People who trim garden hedges by hand need one pair of two-handed hedge shears for two kinds of work. Long handles reach across a hedge top and cut thick twigs; short handles suit close shaping and storage. The user must be able to change the length outdoors, in gloves and without tools. The shears meet rain, sap, sun and an unheated shed, and get dropped and jerked about. They hang in garden shops in a flat carton of fixed size.

We plan 100,000 a year. The works cost should stay under 10 euros. We are a garden-tool maker with forging, presswork, heat treatment, grinding, painting, plastics moulding and assembly. Our suppliers cover castings, extrusions, tube, turned and headed parts, wood, rubber, springs and standard fasteners.

| Need | Target or limit |
|---|---|
| Force at the edges, 60 mm from the blades' pivot, with 150 N at the middle of each grip, longest setting | at least 1,500 N |
| Green stem cut near the heel | 12 mm |
| Cutting length of each blade | at least 190 mm |
| Mouth at the tips, fully open | at least 200 mm |
| Overall length, longest setting | at most 900 mm |
| Change of overall length | at least 130 mm, in three or more settings |
| Thumb force to free the length setting | at most 20 N |
| Pull or push along a handle, locked or at the end of its adjustment | 700 N |
| Carton, shears shut and at their shortest | 750 x 270 x 75 mm |
| Mass | at most 1.5 kg |

## Design

**What 1,500 N at the edge asks**

1,500 N at 60 mm is 90 Nm at the blades' pivot. With 150 N on each grip, blades on a single pivot need a 600 mm lever. Add half a 210 mm grip, a heel 20 mm from the pivot and 190 mm of edge, and the shears are 915 mm long. The limit is 900 mm, so the handles must turn further than the blades.

| Choice | Option | Outcome |
|---|---|---|
| Force | Single pivot | 915 mm long; loses |
| | Toothed levers | Multiply the force, but the teeth are open to sap and need accurate profiles; lose |
| | Four-bolt linkage | Plain holes in flat plates; chosen |
| Length lock | Friction clamp | 700 N at a friction of 0.2 needs 3,500 N of contact force, too much for a 20 N thumb; loses |
| | Pin in holes | Holds in shear; chosen |
| Handle tubes | Aluminium | See below; loses on cost |
| | Steel | Chosen |

**Four bolts in two layers**

The front bolt joins the blades and the centre bolt, 21.5 mm behind it, joins the levers. Two rear bolts join each blade's tail to the lever in the other layer. They lie 63 mm behind the front bolt and 41.5 mm behind the centre bolt. Near closure the handles therefore turn 63 / 41.5 = 1.52 times as far as the blades.

The middle of a grip is 451 mm behind the centre bolt at the longest setting. The edge force is 150 x 451 x 1.52 / 60 = 1,710 N before friction. The ratio is lowest when shut and rises as the blades open.

Each rear bolt carries 150 x 451 / 41.5 = 1.6 kN. The front bolt carries that plus the cut, 3.3 kN. Its square neck crosses the shear plane with 40 mm², so it sees 83 MPa. Fully open, the edges cross 30 mm from the bolt and the ratio is 3.4, so 150 N on each grip could put about 12 kN and 300 MPa on it. The bolts therefore need at least class 8.8, which yields in shear at about 370 MPa.

Opening the handles by 110 degrees opens the blades by 58. A horn on the right lever then lies flat on an ear of the lower blade. A half-sheared peg on the left lever is a second stop. I estimate up to 4.6 kN on a bolt at this stop, still to be tested.

**Keeping thin edges together**

The blades start as 3.5 mm strip and are ground to 3.3 mm. Each is bowed 1 mm toward its mate, so the edges press together where they cross. The edge itself is 40 degrees, at the foot of an 11 degree bevel. The lower blade has 24 shallow serrations, over about half of its edge from the heel, to hold stems.

Every bolt is keyed to its lower plate by the square neck, so the moving plate cannot work the nut loose. A wave washer under each pair takes up wear.

**Handles that change length**

Flat oval tubes slide one in the other: 30 x 20 mm inside 34 x 24 mm. The oval stops the grip turning and puts its wide side in the plane of the hand force. At the longest setting 73 mm still overlaps.

Behind the lever's tang the inner tube carries 150 N x 336 mm = 50 Nm. Its section modulus is 384 mm³, which gives 131 MPa. The four steel tubes weigh about 0.49 kg. A common aluminium extrusion has less than half the yield strength. With the same margin it would need at least twice the wall, would save about 0.15 kg at most and would cost more. The cost aim settles it for steel.

Mass sets the walls. With 1 mm in the inner tube, 0.8 mm in the outer one and grip cores 3 mm thick, the shears would weigh 1.7 kg, which is 0.2 kg too much. The inner tube therefore has a 0.7 mm wall. The outer one has 0.6 mm, as housing and grip cover nearly all of it. The cores are about 2 mm at their thickest. This saves 0.18 kg in the tubes and 0.06 kg in the grips.

Acetal guide shells line the gap between the tubes, and a stop plug guides the inner tube's rear end. The 6.2 mm lock pin drops into one of four holes, 50 mm apart. Pressing the rear of a rocker by 8 degrees lifts the pin about 3 mm, which leaves about 1 mm of clearance over the inner tube.

Pulled out, the stop plug meets the guide shells. They bear on the lock housing, which is keyed to the outer tube by a screw with a 5 mm plain tip. Pushed home, a spur under the housing lands on the collar. Both stops lie 0.6 mm past the end holes, so that tolerances cannot keep the pin out.

**From flat lever to oval tube**

Each lever's tang is 22 mm wide at its neck. There 60 Nm gives 60,000 / (3.5 x 22² / 6) = 212 MPa, or about 320 MPa at its 3 mm corners; toughened C45 yields at about 490 MPa. A nylon plug fills the space between tang and tube and takes the moment. Two rivets with play in their holes take only the pull. The levers bend up 5 degrees, which lifts the hands above the blade plane.

**Pieces and processes at 100,000 a year**

| Pieces | Material | Process | What it asks of the shape |
|---|---|---|---|
| Blades | 65Mn spring steel | Blank, bow, harden, grind, paint | One thickness, grinding stock on face and edge |
| Levers | C45 | Progressive die, toughen, coat | Generous bend radius, shallow peg |
| Pivot bolts | 23MnB4 | Cold head, roll thread, harden | No undercuts |
| Tubes | S355 | Saw, drill in a jig, powder coat | Holes on the flats, play for the coat |
| Lock pins | C45 | Cold head, cross-drill, harden, plate | Chamfered ends |
| Rocker springs | Stainless spring wire | Coil | Closed ends |
| Tang plugs, housings, rockers, grip cores and ends | PA6-GF30 | Injection mould | Even walls, drafted bores with gripping or centring ribs |
| Collars | PP | Injection mould | Teeth that snap into the tube |
| Stop plugs, guide shells | Acetal | Injection mould | Shells in halves, as a long thin sleeve has no room for draft |
| Grip skins | TPE | Mould over the core | Grooves open to the pull |
| Bumpers | EPDM | Compression mould | Barbed tongue |

Housings and rockers have slanted ends and come in left and right. Plugs, collars, bumpers and grips are turned over for the other handle, so one tool serves both.

Bought parts are M6 lock nuts, flat and wave washers, semi-tubular rivets, the housing screws, and grooved, parallel and spring pins.

**Order of assembly**

1. Press plug and tang into the inner tube and set the rivets.
2. Slide the collar forward until it snaps, and push in the bumper.
3. Thread on the housing, pin the stop plug and lay on the guide shells.
4. Press the outer tube into the housing, drive the screw, and glue on the grip and its end.
5. Hinge the lock pin to the rocker, seat the spring, lower the rocker and press in the cross pin.
6. Stack levers and blades, fit the bolts, and set the blade tension at the front nut.

**Check against the brief**

| Target | Verdict |
|---|---|
| 1,500 N at 60 mm | Not shown with friction: 1,710 N before it, at the lowest ratio. A friction of 0.2 in the bolts takes about 90 N; the blades' share must be measured |
| 12 mm green stem | To be tested |
| Cutting length 190 mm | Met: about 210 mm |
| Mouth 200 mm | Met: about 225 mm |
| Length 900 mm | Met: 815 mm |
| Change 130 mm, three settings | Met: 146 mm overall, four settings |
| Thumb force 20 N | To be tested; estimated at 16 N |
| 700 N along a handle | To be tested. The screw tip puts 700 / (5 x 0.6) = 233 MPa on the outer tube; the stop pin puts 58 MPa on its acetal plug, which yields at about 65 MPa: its wall must grow if the pin digs in |
| Carton 750 x 270 x 75 mm | Met: 668 x 241 x 67 mm |
| Mass 1.5 kg | Not shown: about 1.47 kg by calculation, or 1.49 kg with coats and glue, but 0.02 mm more wall in the tubes adds 15 g; to be confirmed by weighing |
| Works cost 10 euros | Not costed. Steel tube, stamped plates and shared tools serve it; to be costed before release |
| Gloves, no tools | No tools needed. Pressed, the rocker sinks below the housing's rim; if gloves catch there, the rim must come down |
| Sun, frost and drops | Not shown: the plastics need UV-stable grades, and cold shears a drop test |

**What I trade away**

- Thin walls are the price of steel telescopic handles, and they leave only about 10 g to spare. Levers or blades must lose enough to cover the tolerances of tube and strip. Before release, the 1.5 kg must be confirmed by weighing, and the tubes must be tested for dents and the 700 N pull.
- The force ratio costs hand travel. Fully open at the longest setting, the middles of the grips are about 0.87 m apart.
- Hard against an end stop, the lock pin may need a nudge back before it drops.
- The edges only just meet at the tip when the bumpers touch. Squeezing the rubber carries the handles about 1.5 degrees further, so tip cutting and edge pressure need trials.
- The housing screws stand out below and set the packed depth.
- Nothing is sealed, so rust protection depends on coatings and oil.

design.py (build123d, millimetres) builds the pieces and their assembly, and ends with product, the parts list, where each made piece names the folder of its shop programs. Its other words: bodies: what moves as one, the first standing still; joins: how the copies of a body hold; joints: a tree, each at 0 in the pose drawn; holds_by: the pair that keeps a setting, or hand, or load; stops: copies that meet at the end of a range; loops: pins that close a linkage; springs: their two ends; order: each copy with the way it comes from, and how far; show: about six seconds of the product at work; stands: false if it is held, hung or bolted down; set: formed after fitting; yearly: how many are made in a year; spec: the ratings, loads, sizes and flows of such a product.

FILE: design.py
"""Extendable hedge shear with a four-bolt compound linkage."""
from math import asin, copysign, cos, degrees, hypot, radians, sin, tan

from build123d import *


# Head. The blades point along +x and turn about the origin; the left handle is at +y. Corners are (x, y, radius).
deck = 14.7  # the shear plane above the floor
plate_t, face_stock = 3.5, 0.2  # the strip, and what is ground off a blade's inner face
blade_t = plate_t - face_stock
bow, bow_x = 1, 25  # free, each blade curves from bow_x toward its mate, until its tip is so far past the shear plane
centre_x, rear_x, rear_y = -21.5, -63, 11.3  # centre bolt and rear bolts
pivot_d, key_w, key_r, pivot_play = 8, 6.7, 1.8, 0.15  # a bolt's holes: round in the upper plate, square in the lower one
eye_r, nose_r = 9.3, 10.9
heel, belly, point = (19.5, -14.4, 6), (140, -14.7, 1000), (236.5, -0.2, 3)  # the cutting edge, as blanked
blade_corners = [(-7, -38.5, 36), (13.5, -17.7, 3), heel, belly, point, (234, 5.7, 3), (188, 19.2, 250)]
tail_corners = [(1.3, -20.5, 12), (-56, -0.8, 10), (rear_x - eye_r, -1.8, eye_r), (rear_x - eye_r, -19.3, eye_r)]
hump_corners, hip = [(-3, 17.6, 18), (-11.7, 7.4, 2)], (-46, -26, 10)
ear_back, waist = (-11.2, 6.3, 3), (-55, -22.2, 10)  # the lower blade has an ear in place of the hump, and a waist for the peg
edge_z, edge_angle, bevel_z, bevel_angle = -0.3, 40, 0.8, 11  # a steep edge, ground right through the blanked rim, at the foot of a wide bevel
serration_d, serration_depth, serration_pitch, serrations = 4, 0.6, 4.5, 24  # ground into the lower blade's edge
lever_corners = [(-66.5, 1, eye_r), (-57, 0.8, 10), (-14.5, -14, nose_r), (-8.5, 5.3, nose_r)]
spread = 110  # of the handles, until the right lever's horn lies flat on the lower blade's ear
ear_at, ear_slope, ear_l, horn_l, horn_corners = (2, 17.7), 18, 13, 18, [(-29, 30.3, 20), (-44, 25.3, 10)]
peg_at, peg_d, peg_h = (-62, 28), 6, 2  # half-sheared second stop, just behind the horn
lever_arm, blade_arm = hypot(rear_x - centre_x, rear_y), hypot(rear_x, rear_y)
lever_open = asin(rear_y / lever_arm) + radians(spread / 2)
blade_open = asin(lever_arm / blade_arm * sin(lever_open))
opening, centre_open = 2 * degrees(blade_open - asin(rear_y / blade_arm)), lever_arm * cos(lever_open) - blade_arm * cos(blade_open)
bend_x, bend_r, rise = -76, 7, 5
root_y, splay = 30.5, 11.5  # a handle's axis at the bend, and its angle to the centre line
flange_d, flange_t, hex_af, head_h, dome_r = 14.5, 1.5, 10, 5.5, 9  # the bolts' heads take a 10 mm spanner
shoulder_d, shoulder_l, neck_w, neck_l = pivot_d - pivot_play, blade_t - 0.3, key_w - pivot_play, 2 * blade_t - 0.3  # each ends inside its plate
thread_d, bolt_l = 6, 18  # M6 x 1, for an ISO 7040 nut
washer_t, wave_t, wave_h = 1.6, 0.5, 0.7  # the DIN 137 B wave washer is 1.3 high or more when free, and the nut is set to leave it wave_h

# Fixed half of a handle: x from the bend, +y outward. An oval is given by how far it stands off the inner tube.
draft, tight, snug, play = 0.5, 0.045, 0.1, 0.2  # of bores; a side in tight, push and sliding fits
tube_w, tube_h, tube_l, inner_wall = 30, 20, 280, 0.7  # flat oval tube 30 x 20
inner_x, lock_x, lock_d, lock_pitch, lock_holes = -12, -226, 6.5, 50, 4
inner_end = inner_x - tube_l
elbow, neck_x, tang_w = (-3.7, 13, 3), -6.7, 22  # where a lever narrows into its tang
tang_end, tang_tip, rivet_x, rivet_pitch, rivet_hole = -70, 20.6, -19.5, 12, 4.2  # the rivets' play keeps the hand's moment off them
rivet_xs = rivet_x, rivet_x - rivet_pitch
tang_corners = [(neck_x, tang_w / 2, 3), (tang_end, tang_tip / 2, 2), (tang_end, -tang_tip / 2, 2), (neck_x, -tang_w / 2, 3)]
collar_w, collar_h, collar_x, collar_slant, cap_t, cap_r = 37, 29, -44.7, 7, 4.5, 3
window_w, bridge_t, bridges, boss_d = 18, 3, 4, 8  # of the tang plug
channel_w, channel_h, channel_end = 8.6, 2.2, -36  # room for the rivets' heads
tooth_d, tooth_h, tooth_ramp, tooth_x = lock_d - 2 * play, 0.5, 20, -40  # holds the collar on its tube, and ends within the wall
stop_head, stop_spigot, stop_wall, stop_pin_x, stop_pin_d = 6, 13, 2, 7, 3
stop_pin_l = tube_h + 1  # its chamfers stand out of the tube's walls, and stay below the plug's head

# The collar's lug and its bumper: y from the centre line.
lug_h, fin_h, fin_slope, pocket_z = 14, 15, 13, 4.5
bumper_x, pad_t, pad_base, pad_face = -32.8, 4, (18.5, 13), (13.5, 11)
lug_corners = [(-47, 28, 0), (-45, pad_t, 0), (-23.5, pad_t, 0), (-19, 13, 2), (-10, 13, 0), (-10, 28, 0)]
fin_corners = [(-50.3, 33, 0), (-46.5, pad_t, 2), (-39.5, pad_t, 0), (-39.5, 33, 0)]
pocket_corners = [(-38, 18.5, 0.8), (-38, 8.8, 0.8), (-24.7, 8.8, 0.8), (-20.5, 18, 0.8)]
hollow_x, hollow_corners = -38.5, [(-12, 9.5, 0), (-32.5, 5.5, 1), (-32.5, -5.5, 1), (-12, -9.5, 0)]  # across the handle
tongue_x, tongue_w, tongue_h, squeeze = -27.5, 14, 4.6, 0.15  # square to the handle
ledge_y, barb, barb_l = -18, 0.7, 2.4  # the tongue's barb hooks behind a ledge in the collar

# Sliding half of a handle: x from the lock pin.
outer, outer_wall, outer_x = 2, 0.6, 7  # flat oval tube 34 x 24
outer_end, liner, slide_play = outer_x - tube_l, outer - outer_wall - snug, 0.15
retracted, overrun = (lock_holes - 1) * lock_pitch, 0.6  # the end stops lie past the end holes, so that neither keeps the lock pin out
shell_l, shell_flange, shell_z, flange_z = lock_x + outer_x - inner_end - overrun, 1.5, 0.5, 6.5
home_x, spur_w = collar_x - lock_x - retracted - overrun, 18  # the housing's spur ends on the collar's rear face when pushed home
screw_d, screw_l, screw_pilot, screw_boss = 6, 14, 5.1, 12  # under the housing
dog_d, dog_l, dog_play = 5, 2.5, 0.15  # the screw's plain tip just passes the coated hole in the outer tube's wall; its thread ends in the boss
screw_z = -tube_h / 2 - 0.5 - screw_l
slant = 14  # of the ends of housing, rocker and grip
housing, housing_front, housing_rear, housing_r = 4, 15.7, -60.5, 2
floor_z, turret_z, turret_rim, turret_taper = 13.7, 20.5, 2.8, 12
rocker_w, rocker_front, rocker_rear, rocker_z, rocker_wall, rocker_gap = 21.5, 6, -51, 21.5, 1.7, 0.5
rocker_side = 2.5  # the walls that carry the pins
rib_x, rib_pitch, ribs = -44, 4, 3
cross_x, cross_z, cross_d, cross_l = -22.5, 16.8, 3, 28  # the housing's holes are 3 H11, for an ISO 8745 grooved pin
cross_hole = cross_d + 0.3  # in the rocker, clear of the grooved pin's ridges
rock, link_d, link_l = 8, 2, 22  # the rocker's swing, and the pin by which it lifts the lock pin
pin_d, pin_l, pin_z, pin_lead = 6.2, 10.8, 8.1, 0.4
spring_x, spring_d, spring_wire = -39, 7, 0.8
spring_z = tube_h / 2 + outer
spring_l = rocker_z - rocker_wall - spring_z
grip, grip_front, nose_l, nose_drop, seam_x, seam_slant = 5.5, -74, 9, 1.5, -257, 20
skin_t, core_x, glue_line = 1.5, -88, 0.15
panel_line, line_w = [(-235, -23), (-227.5, -5), (-140, -5), (-134.5, 10.5), (-115, 10.5), (-107, -5), (-102, -23)], 1.2
tread_x, tread_y, tread_pitch, groove_depth = -167.5, -12, 16.5, 0.8
tread_corners = [(0, 0), (9, -11), (15.5, -11), (1.5, 0)]
end_corners = [(-244, 24, 0), (-276, 24, 0), (-287, -12, 3), (-280, -24, 0), (-244, -24, 0)]
end_ovals, end_wall = [(-247, grip), (-262, grip - 0.2), (-288, 4.3)], 3
past = 10  # how far a body runs on before it is cut aslant


def rounded(corners):
    with BuildSketch() as face:
        Polygon(*[c[:2] for c in corners], align=None)
        for x, y, r in corners:
            if r:
                fillet(face.vertices().sort_by_distance((x, y, 0))[0], r)
    return face.sketch


def oval(off, mode=Mode.ADD):
    SlotOverall(tube_w + 2 * off, tube_h + 2 * off, mode=mode)


def ovals(*stations):
    """A solid through ovals at (x, stand-off)."""
    with BuildPart() as body:
        for x, off in stations:
            with BuildSketch(Plane.YZ.offset(x)):
                oval(off)
        loft(ruled=True)
    return body.part


def seat(off, start, mouth, gap=snug, rib_gap=-tight):
    """A drafted bore, with four straight ribs that grip or centre the tube"""
    with BuildPart() as bore:
        add(ovals((start, off + gap), (mouth, off + gap + abs(mouth - start) * tan(radians(draft)))))
        with BuildSketch(Plane.YZ.offset(start)):
            for way in (1, -1):
                with Locations((way * (tube_w - tube_h) / 2, 0)), PolarLocations(way * (tube_h / 2 + off), 2, -45, 180):
                    Rectangle(5, 2)
            oval(off + rib_gap, Mode.SUBTRACT)
        extrude(amount=mouth - start, mode=Mode.SUBTRACT)
    return bore.part


def tooth():
    """Snaps into a hole in a tube's top, and has its ramp toward +x"""
    tip = tube_h / 2 - tooth_h
    with BuildPart() as body:
        with BuildSketch(Plane.XY.offset(tip)):
            Circle(tooth_d / 2)
        extrude(amount=2 * tooth_h)
        split(bisect_by=Plane(Pos(0, 0, tip) * Rot(0, -tooth_ramp, 0)))
    return body.part


def slanted(x, angle):
    """An upright plane across the handle that faces forward, turned outward by angle."""
    return Plane((x, 0, 0), z_dir=(cos(radians(angle)), sin(radians(angle)), 0))


def handle(side):
    """Where the left (1) or right (-1) handle's axis leaves the bend."""
    return Pos(bend_x, side * root_y) * Rot(0, rise, 0) * Rot(0, 0, -side * splay)


centre_line = Plane(Rot(0, 0, splay) * Pos(0, -root_y))  # in a handle's own frame
lug_face = Plane(centre_line.location * Pos(bumper_x, pad_t) * Rot(90, 0, 0))


def cutting_edge():
    """The edge from the heel, run on past the point."""
    middle, end = Vector(belly[:2]), Vector(point[:2])
    with BuildLine() as edge:
        FilletPolyline(heel[:2], middle, end + (end - middle).normalized() * past, radius=belly[2])
    return edge.wire()


def serration_centres():
    edge = cutting_edge()
    return [edge @ ((k + 2) * serration_pitch / edge.length) - Vector(0, serration_d / 2 - serration_depth) for k in range(serrations)]


def stop_corner(along, r, place=Location()):
    """A corner on the face of the lower blade's ear"""
    at = (place * Pos(ear_at) * Rot(0, 0, -ear_slope) * Pos(-along, 0)).position
    return at.X, at.Y, r


def bolt_hole(lower):
    """In the lower plate it keeps the bolt from turning"""
    with BuildSketch() as hole:
        if lower:
            RectangleRounded(key_w, key_w, key_r)
        else:
            Circle(pivot_d / 2)
    return hole.sketch


def blade_blank(serrated):
    lower = [stop_corner(0, 3), stop_corner(ear_l, 2), ear_back, *tail_corners, waist, hip]
    with BuildSketch() as blank:
        add(rounded(blade_corners + (lower if serrated else [*hump_corners, *tail_corners, hip])))
        with Locations((0, 0), (rear_x, -rear_y)):
            add(bolt_hole(lower=serrated), mode=Mode.SUBTRACT)
    return blank.sketch


def blade(serrated):
    """As it sits when shut, where its mate presses its bow flat. The bow keeps the edges pressed together where they cross."""
    edge, steep, flat = cutting_edge(), tan(radians(edge_angle)), tan(radians(bevel_angle))
    knee, wide = (bevel_z - edge_z) / (steep - flat), (plate_t - bevel_z) / flat
    with BuildPart() as body:
        extrude(blade_blank(serrated), blade_t, dir=(0, 0, 1))
        with BuildSketch(Plane(edge @ 0, x_dir=Vector(0, 0, 1).cross(edge % 0), z_dir=edge % 0)):
            Polygon((-1, edge_z - steep), (knee, edge_z + knee * steep), (wide, plate_t), (-1, plate_t), align=None)
        sweep(path=edge, mode=Mode.SUBTRACT)
        if serrated:
            with Locations(*[p + Vector(0, 0, edge_z) for p in serration_centres()]):
                Cone(serration_d / 2, serration_d / 2 + 2 / steep, 2, align=(Align.CENTER, Align.CENTER, Align.MIN), mode=Mode.SUBTRACT)
    return body.part


def make_plain_blade():
    return blade(serrated=False)


def make_serrated_blade():
    return blade(serrated=True)


def lever_plan(side):
    """A lever from above: tang, eye and nose, and on the right one the horn, which the upper blade covers."""
    tang = [((handle(1) * Pos(x, y, side * plate_t / 2)).position, r) for x, y, r in (elbow, *tang_corners)]
    blade_opened = Pos(centre_x, 0) * Rot(0, 0, spread / 2) * Pos(-centre_open, 0) * Rot(0, 0, opening / 2)
    horn = [stop_corner(horn_l, 3, blade_opened), stop_corner(0, 1.8, blade_opened), *horn_corners] if side < 0 else []
    plan = rounded([(p.X, p.Y, r) for p, r in tang] + lever_corners + horn)
    return plan if side > 0 else plan.mirror(Plane.XZ)


def lever(side):
    """The left lever (1) lies on the shear plane, the right one (-1) under it. Both tangs bend up."""
    def face_line(z, r):
        knee = Vector(bend_x + z * tan(radians(rise / 2)), z)
        return FilletPolyline((0, z), knee, knee + Vector(tang_end - past, 0).rotate(Axis.Z, -rise), radius=r)
    low = min(0, side * plate_t)
    with BuildPart() as body:
        with BuildSketch(Plane.XZ):
            with BuildLine():
                under, over = face_line(low, bend_r + plate_t), face_line(low + plate_t, bend_r)
                Line(under @ 0, over @ 0)
                Line(under @ 1, over @ 1)
            make_face()
        extrude(amount=2 * root_y, both=True)
        extrude(lever_plan(side), tube_h, both=True, mode=Mode.INTERSECT)
        split(bisect_by=Plane(handle(side) * Pos(inner_x + cap_t, 0) * Rot(0, 90, 0)))
        with BuildSketch(Plane(handle(side)).offset(low)):  # the tang's edges are square to its own face
            add(rounded([(x, y, r if x < neck_x else 0) for x, y, r in tang_corners]))
        extrude(amount=plate_t)
        with BuildSketch(), Locations((centre_x, 0), (rear_x, side * rear_y)):
            add(bolt_hole(lower=side < 0))
        extrude(amount=plate_t, both=True, mode=Mode.SUBTRACT)
        with Locations(*[handle(side) * Pos(x, 0) for x in rivet_xs]):
            Hole(rivet_hole / 2)
        if side > 0:
            with Locations((*peg_at, -peg_h / 2)):
                Cylinder(peg_d / 2, peg_h)
            with Locations((*peg_at, plate_t)):
                Hole(peg_d / 2, peg_h)
    return body.part


def make_left_lever():
    return lever(1)


def make_right_lever():
    return lever(-1)


def bolt_flank(shank_d=thread_d):
    """A bolt's half section, from the middle of its tip to the rim of the dome."""
    r, crown_r = shank_d / 2, hex_af / 2 / cos(radians(30))
    return [(0, -bolt_l), (thread_d / 2 - 0.6, -bolt_l), (r, -bolt_l + 0.6), (r, -neck_l), (shoulder_d / 2, -neck_l), (shoulder_d / 2, 0),
            (flange_d / 2, 0), (flange_d / 2, flange_t - 0.5), (flange_d / 2 - 0.5, flange_t), (crown_r, flange_t),
            (crown_r, head_h - dome_r * (1 - cos(asin(crown_r / dome_r))))]


def make_pivot_bolt():
    """The upper plate turns on the shoulder. The square neck keys bolt, washers and nut to the lower plate, so that no stroke works the nut loose.
    The nut bears on the plate only through the wave washer: it sets the tension and takes up wear."""
    with BuildPart() as body:
        with BuildSketch(Plane.XZ):
            with BuildLine():
                flank = Polyline((0, head_h), *bolt_flank())
                TangentArc(flank @ 0, flank @ 1, tangent=(1, 0))
            make_face()
        revolve()
        with BuildSketch(Plane.XY.offset(flange_t)):
            Circle(flange_d / 2)
            RegularPolygon(hex_af / 2, 6, major_radius=False, mode=Mode.SUBTRACT)
        extrude(amount=head_h, mode=Mode.SUBTRACT)
        with BuildSketch(Plane.XY.offset(-shoulder_l)):
            Circle(flange_d / 2)
            RectangleRounded(neck_w, neck_w, key_r, mode=Mode.SUBTRACT)
        extrude(amount=-neck_l, mode=Mode.SUBTRACT)
    return body.part


# Holes in the tubes: x, diameter, and whether they go through both walls.
inner_holes = [(lock_x + k * lock_pitch, lock_d, False) for k in range(lock_holes)]
inner_holes += [(x, rivet_hole, True) for x in rivet_xs] + [(tooth_x, lock_d, True), (inner_end + stop_pin_x, stop_pin_d, True)]
outer_holes = [(0, dog_d + dog_play, True), (0, lock_d, False)]  # in line, for the screw's dog and the lock pin


def tube(front, off, wall, holes):
    with BuildPart() as body:
        with BuildSketch(Plane.YZ.offset(front)):
            oval(off)
            oval(off - wall, Mode.SUBTRACT)
        extrude(amount=-tube_l)
        for x, d, through in holes:
            with Locations((x, 0, tube_h / 2 + off)):
                Hole(d / 2, None if through else tube_h / 2)
    return body.part


def make_inner_tube():
    return tube(inner_x, 0, inner_wall, inner_holes)


def make_outer_tube():
    return tube(outer_x, outer, outer_wall, outer_holes)


def plug_slot():
    with BuildPart() as slot:
        with BuildSketch(Plane.XY.offset(tight)):
            Polygon(*[(x, y - copysign(tight, y)) for x, y, _ in tang_corners], align=None)
        extrude(amount=plate_t - 2 * tight)
    return slot.part


def make_tang_plug():
    """Caps the tube. It is pressed in, and the tapered tang wedges its cheeks against the wall: they take the hand's moment, the rivets only the pull"""
    with BuildPart() as plug:
        with BuildSketch(Plane.YZ.offset(inner_x)):
            SlotOverall(collar_w, collar_h)
        extrude(amount=cap_t, taper=2)
        fillet(plug.faces().sort_by(Axis.X)[-1].edges(), cap_r)
        for way in (1, -1):
            split(bisect_by=Plane(Pos(inner_x, 0) * Rot(0, 90 + way * draft, 0)))
        add(ovals((inner_x + 1, tight - inner_wall), (tang_end, tight - inner_wall)))
        chamfer(plug.faces().sort_by(Axis.X)[0].edges(), 0.8)
        with BuildSketch():
            with Locations(((inner_x + tang_end) / 2 + 1, 0)):
                RectangleRounded(inner_x - tang_end - 5, window_w, 1)
            with Locations(*[(rivet_x - k * rivet_pitch, 0) for k in range(bridges)]):
                Rectangle(bridge_t, window_w, mode=Mode.SUBTRACT)
            with Locations(*[(x, 0) for x in rivet_xs]):
                Circle(boss_d / 2, mode=Mode.SUBTRACT)
                Circle(rivet_hole / 2)
        extrude(amount=tube_h / 2, taper=-draft, both=True, mode=Mode.SUBTRACT)
        add(plug_slot(), mode=Mode.SUBTRACT)
    return plug.part


def collar_bore():
    with BuildPart() as bore:
        add(seat(0, collar_x - 3, inner_x))
        with BuildSketch(Plane.YZ.offset(channel_end)):
            RectangleRounded(channel_w, tube_h + 2 * channel_h, 1.5)
        extrude(amount=inner_x - channel_end, taper=-draft)
        with BuildSketch(Plane.YZ.offset(channel_end)), Locations((ledge_y, 0)):  # room for the bumper's barb
            RectangleRounded(channel_w, tongue_h + 2 * (barb + play), 0.5, align=(Align.MIN, Align.CENTER))
        extrude(amount=inner_x - channel_end, taper=-draft)
        with Locations(Pos(tooth_x, 0), Pos(tooth_x, 0) * Rot(180, 0, 0)):
            add(tooth(), mode=Mode.SUBTRACT)
    return bore.part


def tongue(grow=0.0):
    """The socket from the lug's face to the ledge, or the bumper's tongue that fills it"""
    with BuildPart() as body:
        with BuildSketch(Plane.XZ.offset(-ledge_y)), Locations((tongue_x, 0)):
            SlotOverall(tongue_w + 2 * grow, tongue_h + 2 * grow)
        extrude(amount=2 * past, taper=-draft)
        split(bisect_by=lug_face, keep=Keep.BOTTOM)
    return body.part


def fin_hollow():
    """Cores the fin out from behind"""
    with BuildPart() as hollow:
        with BuildSketch(Plane.YZ.offset(hollow_x)):
            add(rounded(hollow_corners))
        extrude(amount=-past, taper=-1)
        add(ovals((hollow_x, 3), (hollow_x - past, 2.8)), mode=Mode.SUBTRACT)
    return hollow.part


def make_collar():
    with BuildPart() as fin:
        with BuildSketch(centre_line):
            add(rounded(fin_corners))
        extrude(amount=collar_h / 2, taper=2)
        split(bisect_by=Plane(centre_line.location * Pos(0, pad_t, fin_h / 2) * Rot(fin_slope, 0, 0)), keep=Keep.BOTTOM)
    with BuildPart() as collar:
        with BuildSketch(centre_line):
            add(rounded(lug_corners))
        extrude(amount=lug_h / 2, taper=2)
        add(fin.part)
        mirror(about=Plane.XY)
        with BuildSketch(Plane.YZ.offset(inner_x)):
            SlotOverall(collar_w, collar_h)
        extrude(amount=collar_x)
        split(bisect_by=Plane.YZ.offset(inner_x), keep=Keep.BOTTOM)
        split(bisect_by=slanted(collar_x, -collar_slant))
        with BuildSketch(centre_line.offset(pocket_z)):
            add(rounded(pocket_corners))
        pocket = extrude(amount=collar_h / 2, taper=-2, mode=Mode.SUBTRACT)
        mirror(pocket, Plane.XY, mode=Mode.SUBTRACT)
        add([collar_bore(), tongue(), fin_hollow()], mode=Mode.SUBTRACT)
    return collar.part


def make_bumper():
    with BuildPart() as bumper:
        for z, size in ((0, pad_base), (pad_t, pad_face)):
            with BuildSketch(lug_face.offset(z)):
                RectangleRounded(*size, 2)
        loft()
        add(tongue(squeeze))
        with BuildSketch(Plane.XZ.offset(-ledge_y)), Locations((tongue_x, 0)):  # the barb
            SlotOverall(tongue_w + 2 * barb, tongue_h + 2 * barb)
        extrude(amount=-barb_l, taper=25)
    return bumper.part


def stop_room():
    return ovals((stop_spigot - stop_wall, -inner_wall - stop_wall - 0.3), (-stop_head, -inner_wall - stop_wall))


def make_stop_plug():
    """Its head slides in the outer tube, and meets the guide shells when pulled right out"""
    with BuildPart() as plug:
        add(ovals((0, liner - 0.05), (-stop_head, liner - 0.15)))
        add(ovals((0, -inner_wall - snug), (stop_spigot, -inner_wall - snug - 0.15)))
        add(stop_room(), mode=Mode.SUBTRACT)
        with Locations((stop_pin_x, 0)):
            Hole(stop_pin_d / 2)
    return plug.part


def make_guide_shell():
    """Half a liner between the tubes; its flange lies between the outer tube's mouth and the housing's lip"""
    with BuildPart() as shell:
        for off, length, above in ((liner, -shell_l, shell_z), (outer - play, shell_flange, flange_z)):
            with BuildSketch(Plane.YZ.offset(outer_x)):
                oval(off)
                oval(slide_play, Mode.SUBTRACT)
                split(bisect_by=Plane.XZ.offset(-above), keep=Keep.BOTTOM)
            extrude(amount=length)
        add(ovals((outer_x + shell_flange, outer), (outer_x - shell_l + 3, liner), (outer_x - shell_l, liner - 0.3)), mode=Mode.INTERSECT)  # leads into the outer tube
        Hole(lock_d / 2 + play)
        with BuildSketch(), Locations((outer_x - shell_l, 0)):  # clears the stop pin's end
            SlotOverall(2 * (stop_pin_x + stop_pin_d), stop_pin_d + 1)
        extrude(amount=tube_h, mode=Mode.SUBTRACT)
    return shell.part


def rocker_plan(grow=0.0):
    with BuildSketch() as plan:
        with Locations((rocker_rear - grow, 0)):
            SlotOverall(-2 * rocker_rear, rocker_w + 2 * grow, align=(Align.MIN, Align.CENTER))
        split(bisect_by=slanted(rocker_front, slant).offset(grow), keep=Keep.BOTTOM)
        fillet(plan.vertices().sort_by(Axis.X)[-2:], max(1.2 + grow, 0.5))
    return plan.sketch


def housing_bore():
    return seat(outer, outer_x + shell_flange, housing_rear - past)


def housing_lip():
    return ovals((outer_x + shell_flange, 2 * play), (housing_front + past, 3 * play))

def housing_spur():
    """The push-home stop: the housing's wall runs on under the inner tube, and lands flat on the collar"""
    with BuildPart() as spur:
        with BuildSketch(Plane.YZ.offset(outer_x + shell_flange)) as section:
            oval(housing - snug)
            oval(3 * play, Mode.SUBTRACT)
            Rectangle(spur_w, tube_h, align=(Align.CENTER, Align.MAX), mode=Mode.INTERSECT)
            fillet(section.vertices().filter_by(lambda v: abs(v.X) > spur_w / 2 - snug), 0.8)
        extrude(amount=home_x, taper=draft)
        split(bisect_by=slanted(home_x, -collar_slant), keep=Keep.BOTTOM)
    return spur.part

def make_left_housing():
    with BuildPart() as sleeve:
        add(ovals((housing_front + past, housing), (housing_rear - past, housing)))
        split(bisect_by=slanted(housing_front, slant), keep=Keep.BOTTOM)
        split(bisect_by=slanted(housing_rear, -slant))
        rear, *_, front = sleeve.faces().sort_by(Axis.X)
        fillet(front.edges(), housing_r)
        fillet(rear.edges(), 0.5)
    with BuildPart() as body:
        with BuildSketch():
            add(rocker_plan(rocker_gap + turret_rim + turret_z * tan(radians(turret_taper))))
        extrude(amount=turret_z, taper=turret_taper)
        fillet(body.faces().sort_by(Axis.Z)[-1].edges(), 1.5)
        add(sleeve.part)
        fillet(body.edges(Select.NEW), 4)
        add(housing_spur())
        with BuildSketch(Plane.XY.offset(screw_z)):  # the screw's boss
            Circle(screw_boss / 2)
        extrude(amount=screw_l, taper=-3)
        with BuildSketch(Plane.XY.offset(-tube_h / 2 - outer)):  # its pilot hole is narrowest round the dog
            Circle(screw_pilot / 2)
        extrude(amount=-screw_l, taper=-draft, mode=Mode.SUBTRACT)
        with BuildSketch(Plane.XY.offset(floor_z)):
            add(rocker_plan(rocker_gap))
        extrude(amount=turret_z, taper=-1, mode=Mode.SUBTRACT)
        for x, d in ((0, lock_d), (spring_x, spring_d + 4 * play)):
            with Locations((x, 0, floor_z)):
                Hole(d / 2, floor_z / 2)
        with Locations(Plane.XZ * Pos(cross_x, cross_z)):
            Hole(cross_d / 2)
        add([housing_bore(), housing_lip()], mode=Mode.SUBTRACT)
    return body.part


def make_right_housing():
    return make_left_housing().mirror(Plane.XZ)


def rocker_underside():
    """All that lies under the rocker's rim: the front rests on the housing's floor, and the rear meets it when pressed"""
    lift, far = (cross_x - rocker_rear) * sin(radians(rock)), 100
    with BuildPart() as under:
        with BuildSketch(Plane.XZ):
            Polygon((-far, -far), (far, -far), (far, floor_z), (0, floor_z), (cross_x, floor_z + play),
                    (rocker_rear, floor_z + lift), (-far, floor_z + lift), align=None)
        extrude(amount=far, both=True)
    return under.part


def rocker_room():
    """The rocker's hollow, with a spigot for the spring"""
    with BuildPart() as room:
        with BuildSketch(Plane.XY.offset(spring_z)):
            add(rocker_plan(-rocker_wall))
            Rectangle(-2 * rocker_rear, rocker_w - 2 * rocker_side, mode=Mode.INTERSECT)
        extrude(amount=spring_l, taper=1)
        fillet(room.faces().sort_by(Axis.Z)[-1].edges(), 0.3)
        with BuildSketch(Plane.XY.offset(spring_z + spring_l)), Locations((spring_x, 0)):
            Circle(spring_d / 2 - spring_wire - play)
            Circle(spring_d / 2 - spring_wire - play - 1.1, mode=Mode.SUBTRACT)
        extrude(amount=-1.5, taper=3, mode=Mode.SUBTRACT)
    return room.part


def rocker_holes():
    with BuildSketch(Plane.XZ) as holes:
        with Locations((cross_x, cross_z)):
            Circle(cross_hole / 2)
        with Locations((0, cross_z)):
            SlotOverall(link_d + 4 * play, link_d + play)
    return holes.sketch


def make_left_rocker():
    with BuildPart() as rocker:
        with BuildSketch(Plane.XY.offset(spring_z)):
            add(rocker_plan())
        extrude(amount=rocker_z - spring_z, taper=1)
        fillet(rocker.faces().sort_by(Axis.Z)[-1].edges(), 0.8)
        with BuildSketch(Plane.XY.offset(rocker_z)):
            with Locations(*[(rib_x + k * rib_pitch, 0) for k in range(ribs)]):
                Rectangle(1.6, rocker_w)
            add(rocker_plan(-2), mode=Mode.INTERSECT)
        extrude(amount=0.5, taper=30)
        add([rocker_room(), rocker_underside()], mode=Mode.SUBTRACT)
        extrude(rocker_holes(), rocker_w, both=True, mode=Mode.SUBTRACT)
    return rocker.part


def make_right_rocker():
    return make_left_rocker().mirror(Plane.XZ)


def make_pin(d, length, lead=0.3):
    with BuildPart() as pin:
        Cylinder(d / 2, length)
        chamfer(pin.edges().filter_by(GeomType.CIRCLE), lead)
    return pin.part


def make_lock_pin():
    """Stands through both tubes, and hangs in the rocker on a plain pin, which the housing's walls keep in"""
    with BuildPart() as pin:
        with Locations((0, 0, pin_l / 2)):
            add(make_pin(pin_d, pin_l, pin_lead))
        with Locations(Plane.XZ * Pos(0, cross_z - pin_z)):
            Hole((link_d + snug) / 2)
    return pin.part


def make_ring(bore, d, h):
    with BuildPart() as ring:
        with BuildSketch():
            Circle(d / 2)
            Circle(bore / 2, mode=Mode.SUBTRACT)
        extrude(amount=h)
    return ring.part


def make_rocker_spring():
    """A coil that stands on the outer tube in a hole of the housing's floor, under the rocker's rear end"""
    return make_ring(spring_d - 2 * spring_wire, spring_d, spring_l)


def core_bore(mouth):
    """Drafted both ways from the middle, for a line of polyurethane glue all along; its ribs clear the tube's coat"""
    return seat(outer, (core_x + seam_x) / 2, mouth, glue_line, snug)


def core_body():
    return ovals((core_x, grip - skin_t), (seam_x - past, grip - skin_t))


def make_grip_core():
    """The hard first shot, under the soft skin"""
    with BuildPart() as core:
        add(core_body())
        split(bisect_by=slanted(seam_x, seam_slant))
        add([core_bore(core_x), core_bore(seam_x - past)], mode=Mode.SUBTRACT)
    return core.part


def skin_bore():
    return ovals((grip_front + past, outer), (core_x, outer))


def make_grip_skin():
    with BuildPart() as grooves:
        with BuildSketch():
            with BuildLine():
                FilletPolyline(*panel_line, radius=2)
            trace(line_width=line_w)
            for way in (-1, 1):
                with Locations(*[(tread_x + way * (k + 0.5) * tread_pitch, tread_y) for k in range(3)]):
                    Polygon(*[(way * x, y) for x, y in tread_corners[::way]], align=None)
        extrude(amount=tube_h, both=True)
        add(ovals((grip_front, grip - groove_depth), (seam_x, grip - groove_depth)), mode=Mode.SUBTRACT)
    with BuildPart() as skin:
        add(ovals((grip_front + past, grip - nose_drop * (1 + past / nose_l)), (grip_front - nose_l, grip), (seam_x - past, grip)))  # the nose tapers
        split(bisect_by=slanted(grip_front, -slant), keep=Keep.BOTTOM)
        split(bisect_by=slanted(seam_x, seam_slant))
        add([grooves.part, skin_bore(), core_body()], mode=Mode.SUBTRACT)
    return skin.part


def end_room():
    with BuildPart() as room:
        add(ovals((outer_end, outer - 0.7), (end_ovals[-1][0], outer - 1)))
        with BuildSketch():
            add(rounded(end_corners))
            offset(amount=-end_wall)
        extrude(amount=tube_h, both=True, mode=Mode.INTERSECT)
        add(seat(outer, outer_end, seam_x + past, glue_line, snug))
    return room.part


def make_grip_end():
    with BuildPart() as end:
        add(ovals(*end_ovals))
        extrude(rounded(end_corners), tube_h, both=True, taper=2, mode=Mode.INTERSECT)
        fillet([e for e in end.edges() if e.bounding_box().max.X < outer_end and e.geom_type != GeomType.LINE and abs(e.center().Z) > 1], 1.5)
        split(bisect_by=slanted(seam_x, seam_slant), keep=Keep.BOTTOM)
        add(end_room(), mode=Mode.SUBTRACT)
    return end.part


def make_lock_nut():
    """ISO 7040 M6"""
    with BuildPart() as nut:
        with BuildSketch():
            RegularPolygon(hex_af / 2, 6, major_radius=False)
        extrude(amount=5.2)
        with Locations((0, 0, 6.1)):
            Cone(4.7, 4, 1.8)
        Hole(thread_d / 2)
    return nut.part


def make_rivet():
    """DIN 6791, 4 x 22, with its hollow tail rolled over on the tube: a light press sets it, and the shank doesn't swell"""
    with BuildPart() as rivet:
        with BuildSketch(Plane.XZ):
            add(rounded([(0, 1.6, 0), (4, 1.6, 1.2), (4, 0, 0), (2, 0, 0), (2, -tube_h, 0), (3, -tube_h, 0), (3, -tube_h - 0.8, 0.6),
                         (1.3, -tube_h - 0.8, 0.8), (1.3, 2 - tube_h, 0), (0, 2.5 - tube_h, 0)]))
        revolve()
    return rivet.part


def make_housing_screw():
    """Its dog keys the housing to the outer tube with less play than the lock pin has, and so takes the blow of the pull-out stop"""
    with BuildPart() as screw:
        with BuildSketch(Plane.XZ):
            add(rounded([(0, 3.5, 0), (5, 3.5, 2), (5, 0, 0), (screw_d / 2, 0, 0), (screw_d / 2, dog_l - screw_l, 0),
                         (dog_d / 2, dog_l - screw_l, 0), (dog_d / 2, -screw_l, 0.3), (0, -screw_l, 0)]))
        revolve()
        with BuildSketch(Plane.XY.offset(1.5)):
            RegularPolygon(2.2, 6)
        extrude(amount=2, mode=Mode.SUBTRACT)
    return screw.part


# Places. Collars, plugs, bumpers and grips are turned over on the right handle.
head, flip, across, lock = Pos(0, 0, deck), Rot(180, 0, 0), Rot(90, 0, 0), Pos(lock_x, 0)
left, right = head * handle(1), head * handle(-1)
handles, handed = (left, right), (left, right * flip)
stacks = [(0, 0, blade_t, blade_t), (centre_x, 0, plate_t, plate_t), (rear_x, -rear_y, blade_t, plate_t), (rear_x, rear_y, plate_t, blade_t)]  # x, y, upper and lower plate
undersides = [head * Pos(x, y, -lower) * flip for x, y, _, lower in stacks]

if __name__ == "__main__":
    bolt, washer, nut, rivet = make_pivot_bolt(), make_ring(6.4, 12, washer_t), make_lock_nut(), make_rivet()
    inner_tube, outer_tube, tang_plug, collar, bumper = make_inner_tube(), make_outer_tube(), make_tang_plug(), make_collar(), make_bumper()
    shell, stop_plug, lock_pin, spring = make_guide_shell(), make_stop_plug(), make_lock_pin(), make_rocker_spring()
    wave_washer = make_ring(6.4, 12, wave_t)  # drawn without its waves
    core, skin, grip_end = make_grip_core(), make_grip_skin(), make_grip_end()
    assembly = Compound(children=[
        head * make_plain_blade(),  # Plain blade-1
        head * flip * make_serrated_blade(),  # Serrated blade-1
        head * make_left_lever(),  # Left lever-1
        head * make_right_lever(),  # Right lever-1
        *[head * Pos(x, y, upper) * bolt for x, y, upper, _ in stacks],  # Pivot bolt
        *[at * wave_washer for at in undersides],  # Wave washer
        *[at * Pos(0, 0, wave_h) * washer for at in undersides],  # Washer
        *[at * Pos(0, 0, wave_h + washer_t) * nut for at in undersides],  # Lock nut
        *[at * inner_tube for at in handles],  # Inner tube
        *[at * tang_plug for at in handed],  # Tang plug
        *[at * Pos(x, 0, tube_h / 2) * rivet for at in handles for x in rivet_xs],  # Rivet
        *[at * collar for at in handed],  # Collar
        *[at * bumper for at in handed],  # Bumper
        *[at * Pos(inner_end, 0) * stop_plug for at in handles],  # Stop plug
        *[at * Pos(inner_end + stop_pin_x, 0) * make_pin(stop_pin_d + tight, stop_pin_l) for at in handles],  # Stop pin
        *[at * lock * turn * shell for at in handles for turn in (Location(), flip)],  # Guide shell
        *[at * lock * outer_tube for at in handles],  # Outer tube
        *[at * lock * Pos(0, 0, screw_z) * flip * make_housing_screw() for at in handles],  # Housing screw
        left * lock * make_left_housing(),  # Left housing-1
        right * lock * make_right_housing(),  # Right housing-1
        left * lock * make_left_rocker(),  # Left rocker-1
        right * lock * make_right_rocker(),  # Right rocker-1
        *[at * lock * Pos(cross_x, 0, cross_z) * across * make_pin(cross_d + tight, cross_l) for at in handles],  # Cross pin
        *[at * lock * Pos(0, 0, pin_z) * lock_pin for at in handles],  # Lock pin
        *[at * lock * Pos(0, 0, cross_z) * across * make_pin(link_d, link_l) for at in handles],  # Link pin
        *[at * lock * Pos(spring_x, 0, spring_z) * spring for at in handles],  # Rocker spring
        *[at * lock * core for at in handed],  # Grip core
        *[at * lock * skin for at in handed],  # Grip skin
        *[at * lock * grip_end for at in handed],  # Grip end
    ])


def telescope(n, side, frame):
    """One handle's bodies, joins, joints and steps of assembly."""
    def at(x, z):
        return list((frame * lock * Pos(x, 0, z)).position)

    def way(*xyz):
        return list((frame * Pos(*xyz)).position - frame.position)

    ahead, behind, up, down, sideways = way(1, 0, 0), way(-1, 0, 0), way(0, 0, 1), way(0, 0, -1), way(0, -1, 0)
    arm, slider, button, latch, slide, release = (f"{side.lower()} {word}" for word in ("arm", "grip", "rocker", "lock pin", "slide", "release"))
    plate, case, rocker = (f"{side} {piece}-1" for piece in ("lever", "housing", "rocker"))
    inner, plug, ring, pad, stop, stop_pin = (f"{piece}-{n}" for piece in ("Inner tube", "Tang plug", "Collar", "Bumper", "Stop plug", "Stop pin"))
    sleeve, screw, hard, soft, end = (f"{piece}-{n}" for piece in ("Outer tube", "Housing screw", "Grip core", "Grip skin", "Grip end"))
    cross, pin, link, coil = (f"{piece}-{n}" for piece in ("Cross pin", "Lock pin", "Link pin", "Rocker spring"))
    rivets, shells = ([f"{piece}-{2 * n - 1}", f"{piece}-{2 * n}"] for piece in ("Rivet", "Guide shell"))
    parked = {case: way(100, 0, 0)}  # the housing waits further forward until the shells are on
    return {
        "bodies": {arm: [plate, inner, plug, *rivets, ring, pad, stop, stop_pin], slider: [sleeve, *shells, case, screw, cross, coil, hard, soft, end],
                   button: [rocker], latch: [pin, link]},
        "joins": [[plug, inner, "press"], [plate, plug, "press"], [ring, inner, "snap"], [pad, ring, "snap"], [stop_pin, inner, "press"],
                  [case, sleeve, "press"], [cross, case, "press"], [hard, sleeve, "glue"], [soft, hard, "overmould"], [end, sleeve, "glue"]],
        "joints": [{"name": slide, "type": "slide", "on": arm, "moves": slider, "at": at(0, 0), "axis": ahead, "range": [-overrun, retracted + overrun],
                    "after": {release: rock}, "holds_by": [pin, inner]},
                   {"name": release, "type": "hinge", "on": slider, "moves": button, "at": at(cross_x, cross_z), "axis": sideways, "range": [0, rock]},
                   {"name": f"{side.lower()} lift", "type": "slide", "on": slider, "moves": latch, "at": at(0, cross_z), "axis": up,
                    "range": [0, -cross_x * tan(radians(rock))]}],
        "stops": [{"joint": slide, "at": -overrun, "between": [stop, shells[0]]}, {"joint": slide, "at": retracted + overrun, "between": [case, ring]},
                  {"joint": release, "at": 0, "between": [rocker, case]}, {"joint": release, "at": rock, "between": [rocker, case]}],
        "loops": [{"type": "slot", "between": [button, latch], "at": at(0, cross_z), "axis": sideways, "along": ahead}],
        "springs": [{"copy": coil, "from": [slider, at(spring_x, spring_z)], "to": [button, at(spring_x, spring_z + spring_l)]}],
        "order": [{"group": f"{side} handle", "steps": [
            {"put": [inner]}, {"put": [plug], "from": ahead, "travel": 70}, {"put": [plate], "from": ahead, "travel": 80},
            {"put": rivets, "from": up, "travel": 30},  # their tails are rolled over in place
            {"put": [ring], "from": behind, "travel": 300},
            {"put": [pad], "from": way(0, -1 if side == "Left" else 1, 0), "travel": 20}, {"put": [case], "from": behind, "travel": 100},
            {"put": [stop], "from": behind, "travel": 30}, {"put": [stop_pin], "from": up, "travel": 30, "aside": parked},
            {"put": [shells[0]], "from": up, "travel": 20, "aside": parked}, {"put": [shells[1]], "from": down, "travel": 20, "aside": parked},
            {"put": [sleeve], "from": behind, "travel": 100}, {"put": [screw], "from": down, "travel": 20},
            {"group": f"{side} two-shot grip", "steps": [{"put": [hard]}, {"put": [soft], "from": ahead, "travel": 200}]},  # moulded on, not slid on
            {"put": [f"@{side} two-shot grip"], "from": behind, "travel": 220}, {"put": [end], "from": behind, "travel": 40},
            {"put": [coil], "from": up, "travel": 20},
            {"group": f"{side} latch", "steps": [{"put": [rocker]}, {"put": [pin], "from": down, "travel": 20}, {"put": [link], "from": sideways, "travel": 30}]},
            {"put": [f"@{side} latch"], "from": up, "travel": 25}, {"put": [cross], "from": sideways, "travel": 40}]}]}


def made(material, finish, *names):
    return {name: {"folder": name.lower().replace(" ", "_"), "material": material, "finish": finish} for name in names}


arms = telescope(2, "Right", right), telescope(1, "Left", left)
both = {key: arms[0][key] + arms[1][key] for key in ("joins", "joints", "stops", "loops", "springs", "order")}
bolted = [[f"{piece}-{n + 1}" for piece in ("Pivot bolt", "Wave washer", "Washer", "Lock nut")] for n in range(len(stacks))]
arms[0]["bodies"]["right arm"] += bolted[1] + bolted[2]  # each bolt is keyed to its lower plate
pressed, let_go = {"left release": rock, "right release": rock}, {"left release": 0, "right release": 0}

product = {
    "name": "Extendable compound-lever hedge shear",
    "yearly": 100000,
    "pieces": {
        **made("spring steel", "#303030 paint", "Plain blade", "Serrated blade"),  # 65Mn, in a low-bake non-stick paint
        **made("steel C45", "#303030 paint", "Left lever", "Right lever"),
        **made("bolt steel 23MnB4", "blackened steel", "Pivot bolt"),  # black zinc flake
        **made("structural steel S355", "black paint", "Inner tube", "Outer tube"),  # powder coated
        **made("steel C45", "zinc steel", "Lock pin"),
        **made("stainless steel 304", "stainless steel", "Rocker spring"),
        **made("PA6-GF30", "black plastic", "Tang plug", "Left housing", "Right housing", "Grip core", "Grip end"),
        **made("PP", "black plastic", "Collar"),
        **made("acetal (POM)", "black plastic", "Stop plug", "Guide shell"),
        **made("PA6-GF30", "#d8242c plastic", "Left rocker", "Right rocker"),
        **made("rubber EPDM", "black rubber", "Bumper"),
        **made("TPE", "black rubber", "Grip skin"),
        "Lock nut": {"bought": "ISO7040 M6"}, "Wave washer": {"bought": "DIN137 M6"}, "Washer": {"bought": "ISO7089 M6"},
        "Rivet": {"bought": "semi-tubular rivet DIN 6791, 4 x 22", "material": "steel", "finish": "zinc steel", "grams": 2.6, "set": True},
        "Housing screw": {"bought": "pan head thread-forming screw for plastics, 6 x 14, with dog point 5 x 2.5", "material": "steel", "finish": "zinc steel", "grams": 4,
                          "threads": [{"male": True, "d": screw_d, "pitch": -2, "from": [0, 0, 0], "to": [0, 0, dog_l - screw_l]}]},
        "Cross pin": {"bought": "half-length taper grooved pin ISO 8745, 3 x 28", "material": "stainless steel", "finish": "stainless steel", "grams": 1.5},
        "Link pin": {"bought": "parallel pin ISO 2338, 2 x 22", "material": "stainless steel", "finish": "stainless steel", "grams": 0.5},
        "Stop pin": {"bought": "spring pin ISO 8752, 3 x 21", "material": "stainless steel", "finish": "stainless steel", "grams": 0.7}},
    "bodies": {**arms[0]["bodies"], **arms[1]["bodies"], "upper blade": ["Plain blade-1"],
               "lower blade": ["Serrated blade-1", *bolted[0], *bolted[3]]},
    "joins": both["joins"],
    "joints": [
        {"name": "spread", "type": "hinge", "on": "right arm", "moves": "left arm", "at": [centre_x, 0, deck], "axis": [0, 0, -1], "range": [0, spread], "holds_by": "hand"},
        {"name": "tail", "type": "hinge", "on": "right arm", "moves": "upper blade", "at": [rear_x, -rear_y, deck], "axis": [0, 0, -1]},
        {"name": "cut", "type": "hinge", "on": "upper blade", "moves": "lower blade", "at": [0, 0, deck], "axis": [0, 0, -1]},
        *both["joints"]],
    "stops": [{"joint": "spread", "at": 0, "between": ["Bumper-1", "Bumper-2"]},  # a full squeeze takes them 1.5 degrees further
              {"joint": "spread", "at": spread, "between": ["Right lever-1", "Serrated blade-1"]}, *both["stops"]],
    "loops": [{"between": ["lower blade", "left arm"], "at": [rear_x, rear_y, deck], "axis": [0, 0, 1]}, *both["loops"]],
    "springs": both["springs"],
    "order": [
        *both["order"], {"put": ["@Right handle"]}, {"put": ["Serrated blade-1"], "from": [0, 0, 1], "travel": 30},
        {"put": ["Plain blade-1"], "from": [0, 0, 1], "travel": 30}, {"put": ["@Left handle"], "from": [0, 0, 1], "travel": 60},
        {"put": [b[0] for b in bolted], "from": [0, 0, 1], "travel": 30}, *[{"put": [b[k] for b in bolted], "from": [0, 0, -1], "travel": 20} for k in (1, 2, 3)]],
    "show": [
        {"move": {"spread": 55}, "seconds": 0.9}, {"move": {"spread": 0}, "seconds": 0.5},
        {"move": pressed, "seconds": 0.4}, {"move": {"left slide": retracted, "right slide": retracted}, "seconds": 1}, {"move": let_go, "seconds": 0.3},
        {"move": {"spread": 70}, "seconds": 0.9}, {"move": {"spread": 0}, "seconds": 0.5},
        {"move": pressed, "seconds": 0.4}, {"move": {"left slide": 0, "right slide": 0}, "seconds": 1}, {"move": let_go, "seconds": 0.3}],
    "stands": False,
    "spec": {"size": [813, None, None], "grams": 1500, "loads": [{"joint": "spread", "newtons": 150}],
             "work": [{"drive": "spread", "by": "arm", "out": "cut", "travel": opening, "newtons": 1500 * 60}]},  # 1500 N at 60 mm from the front bolt
}
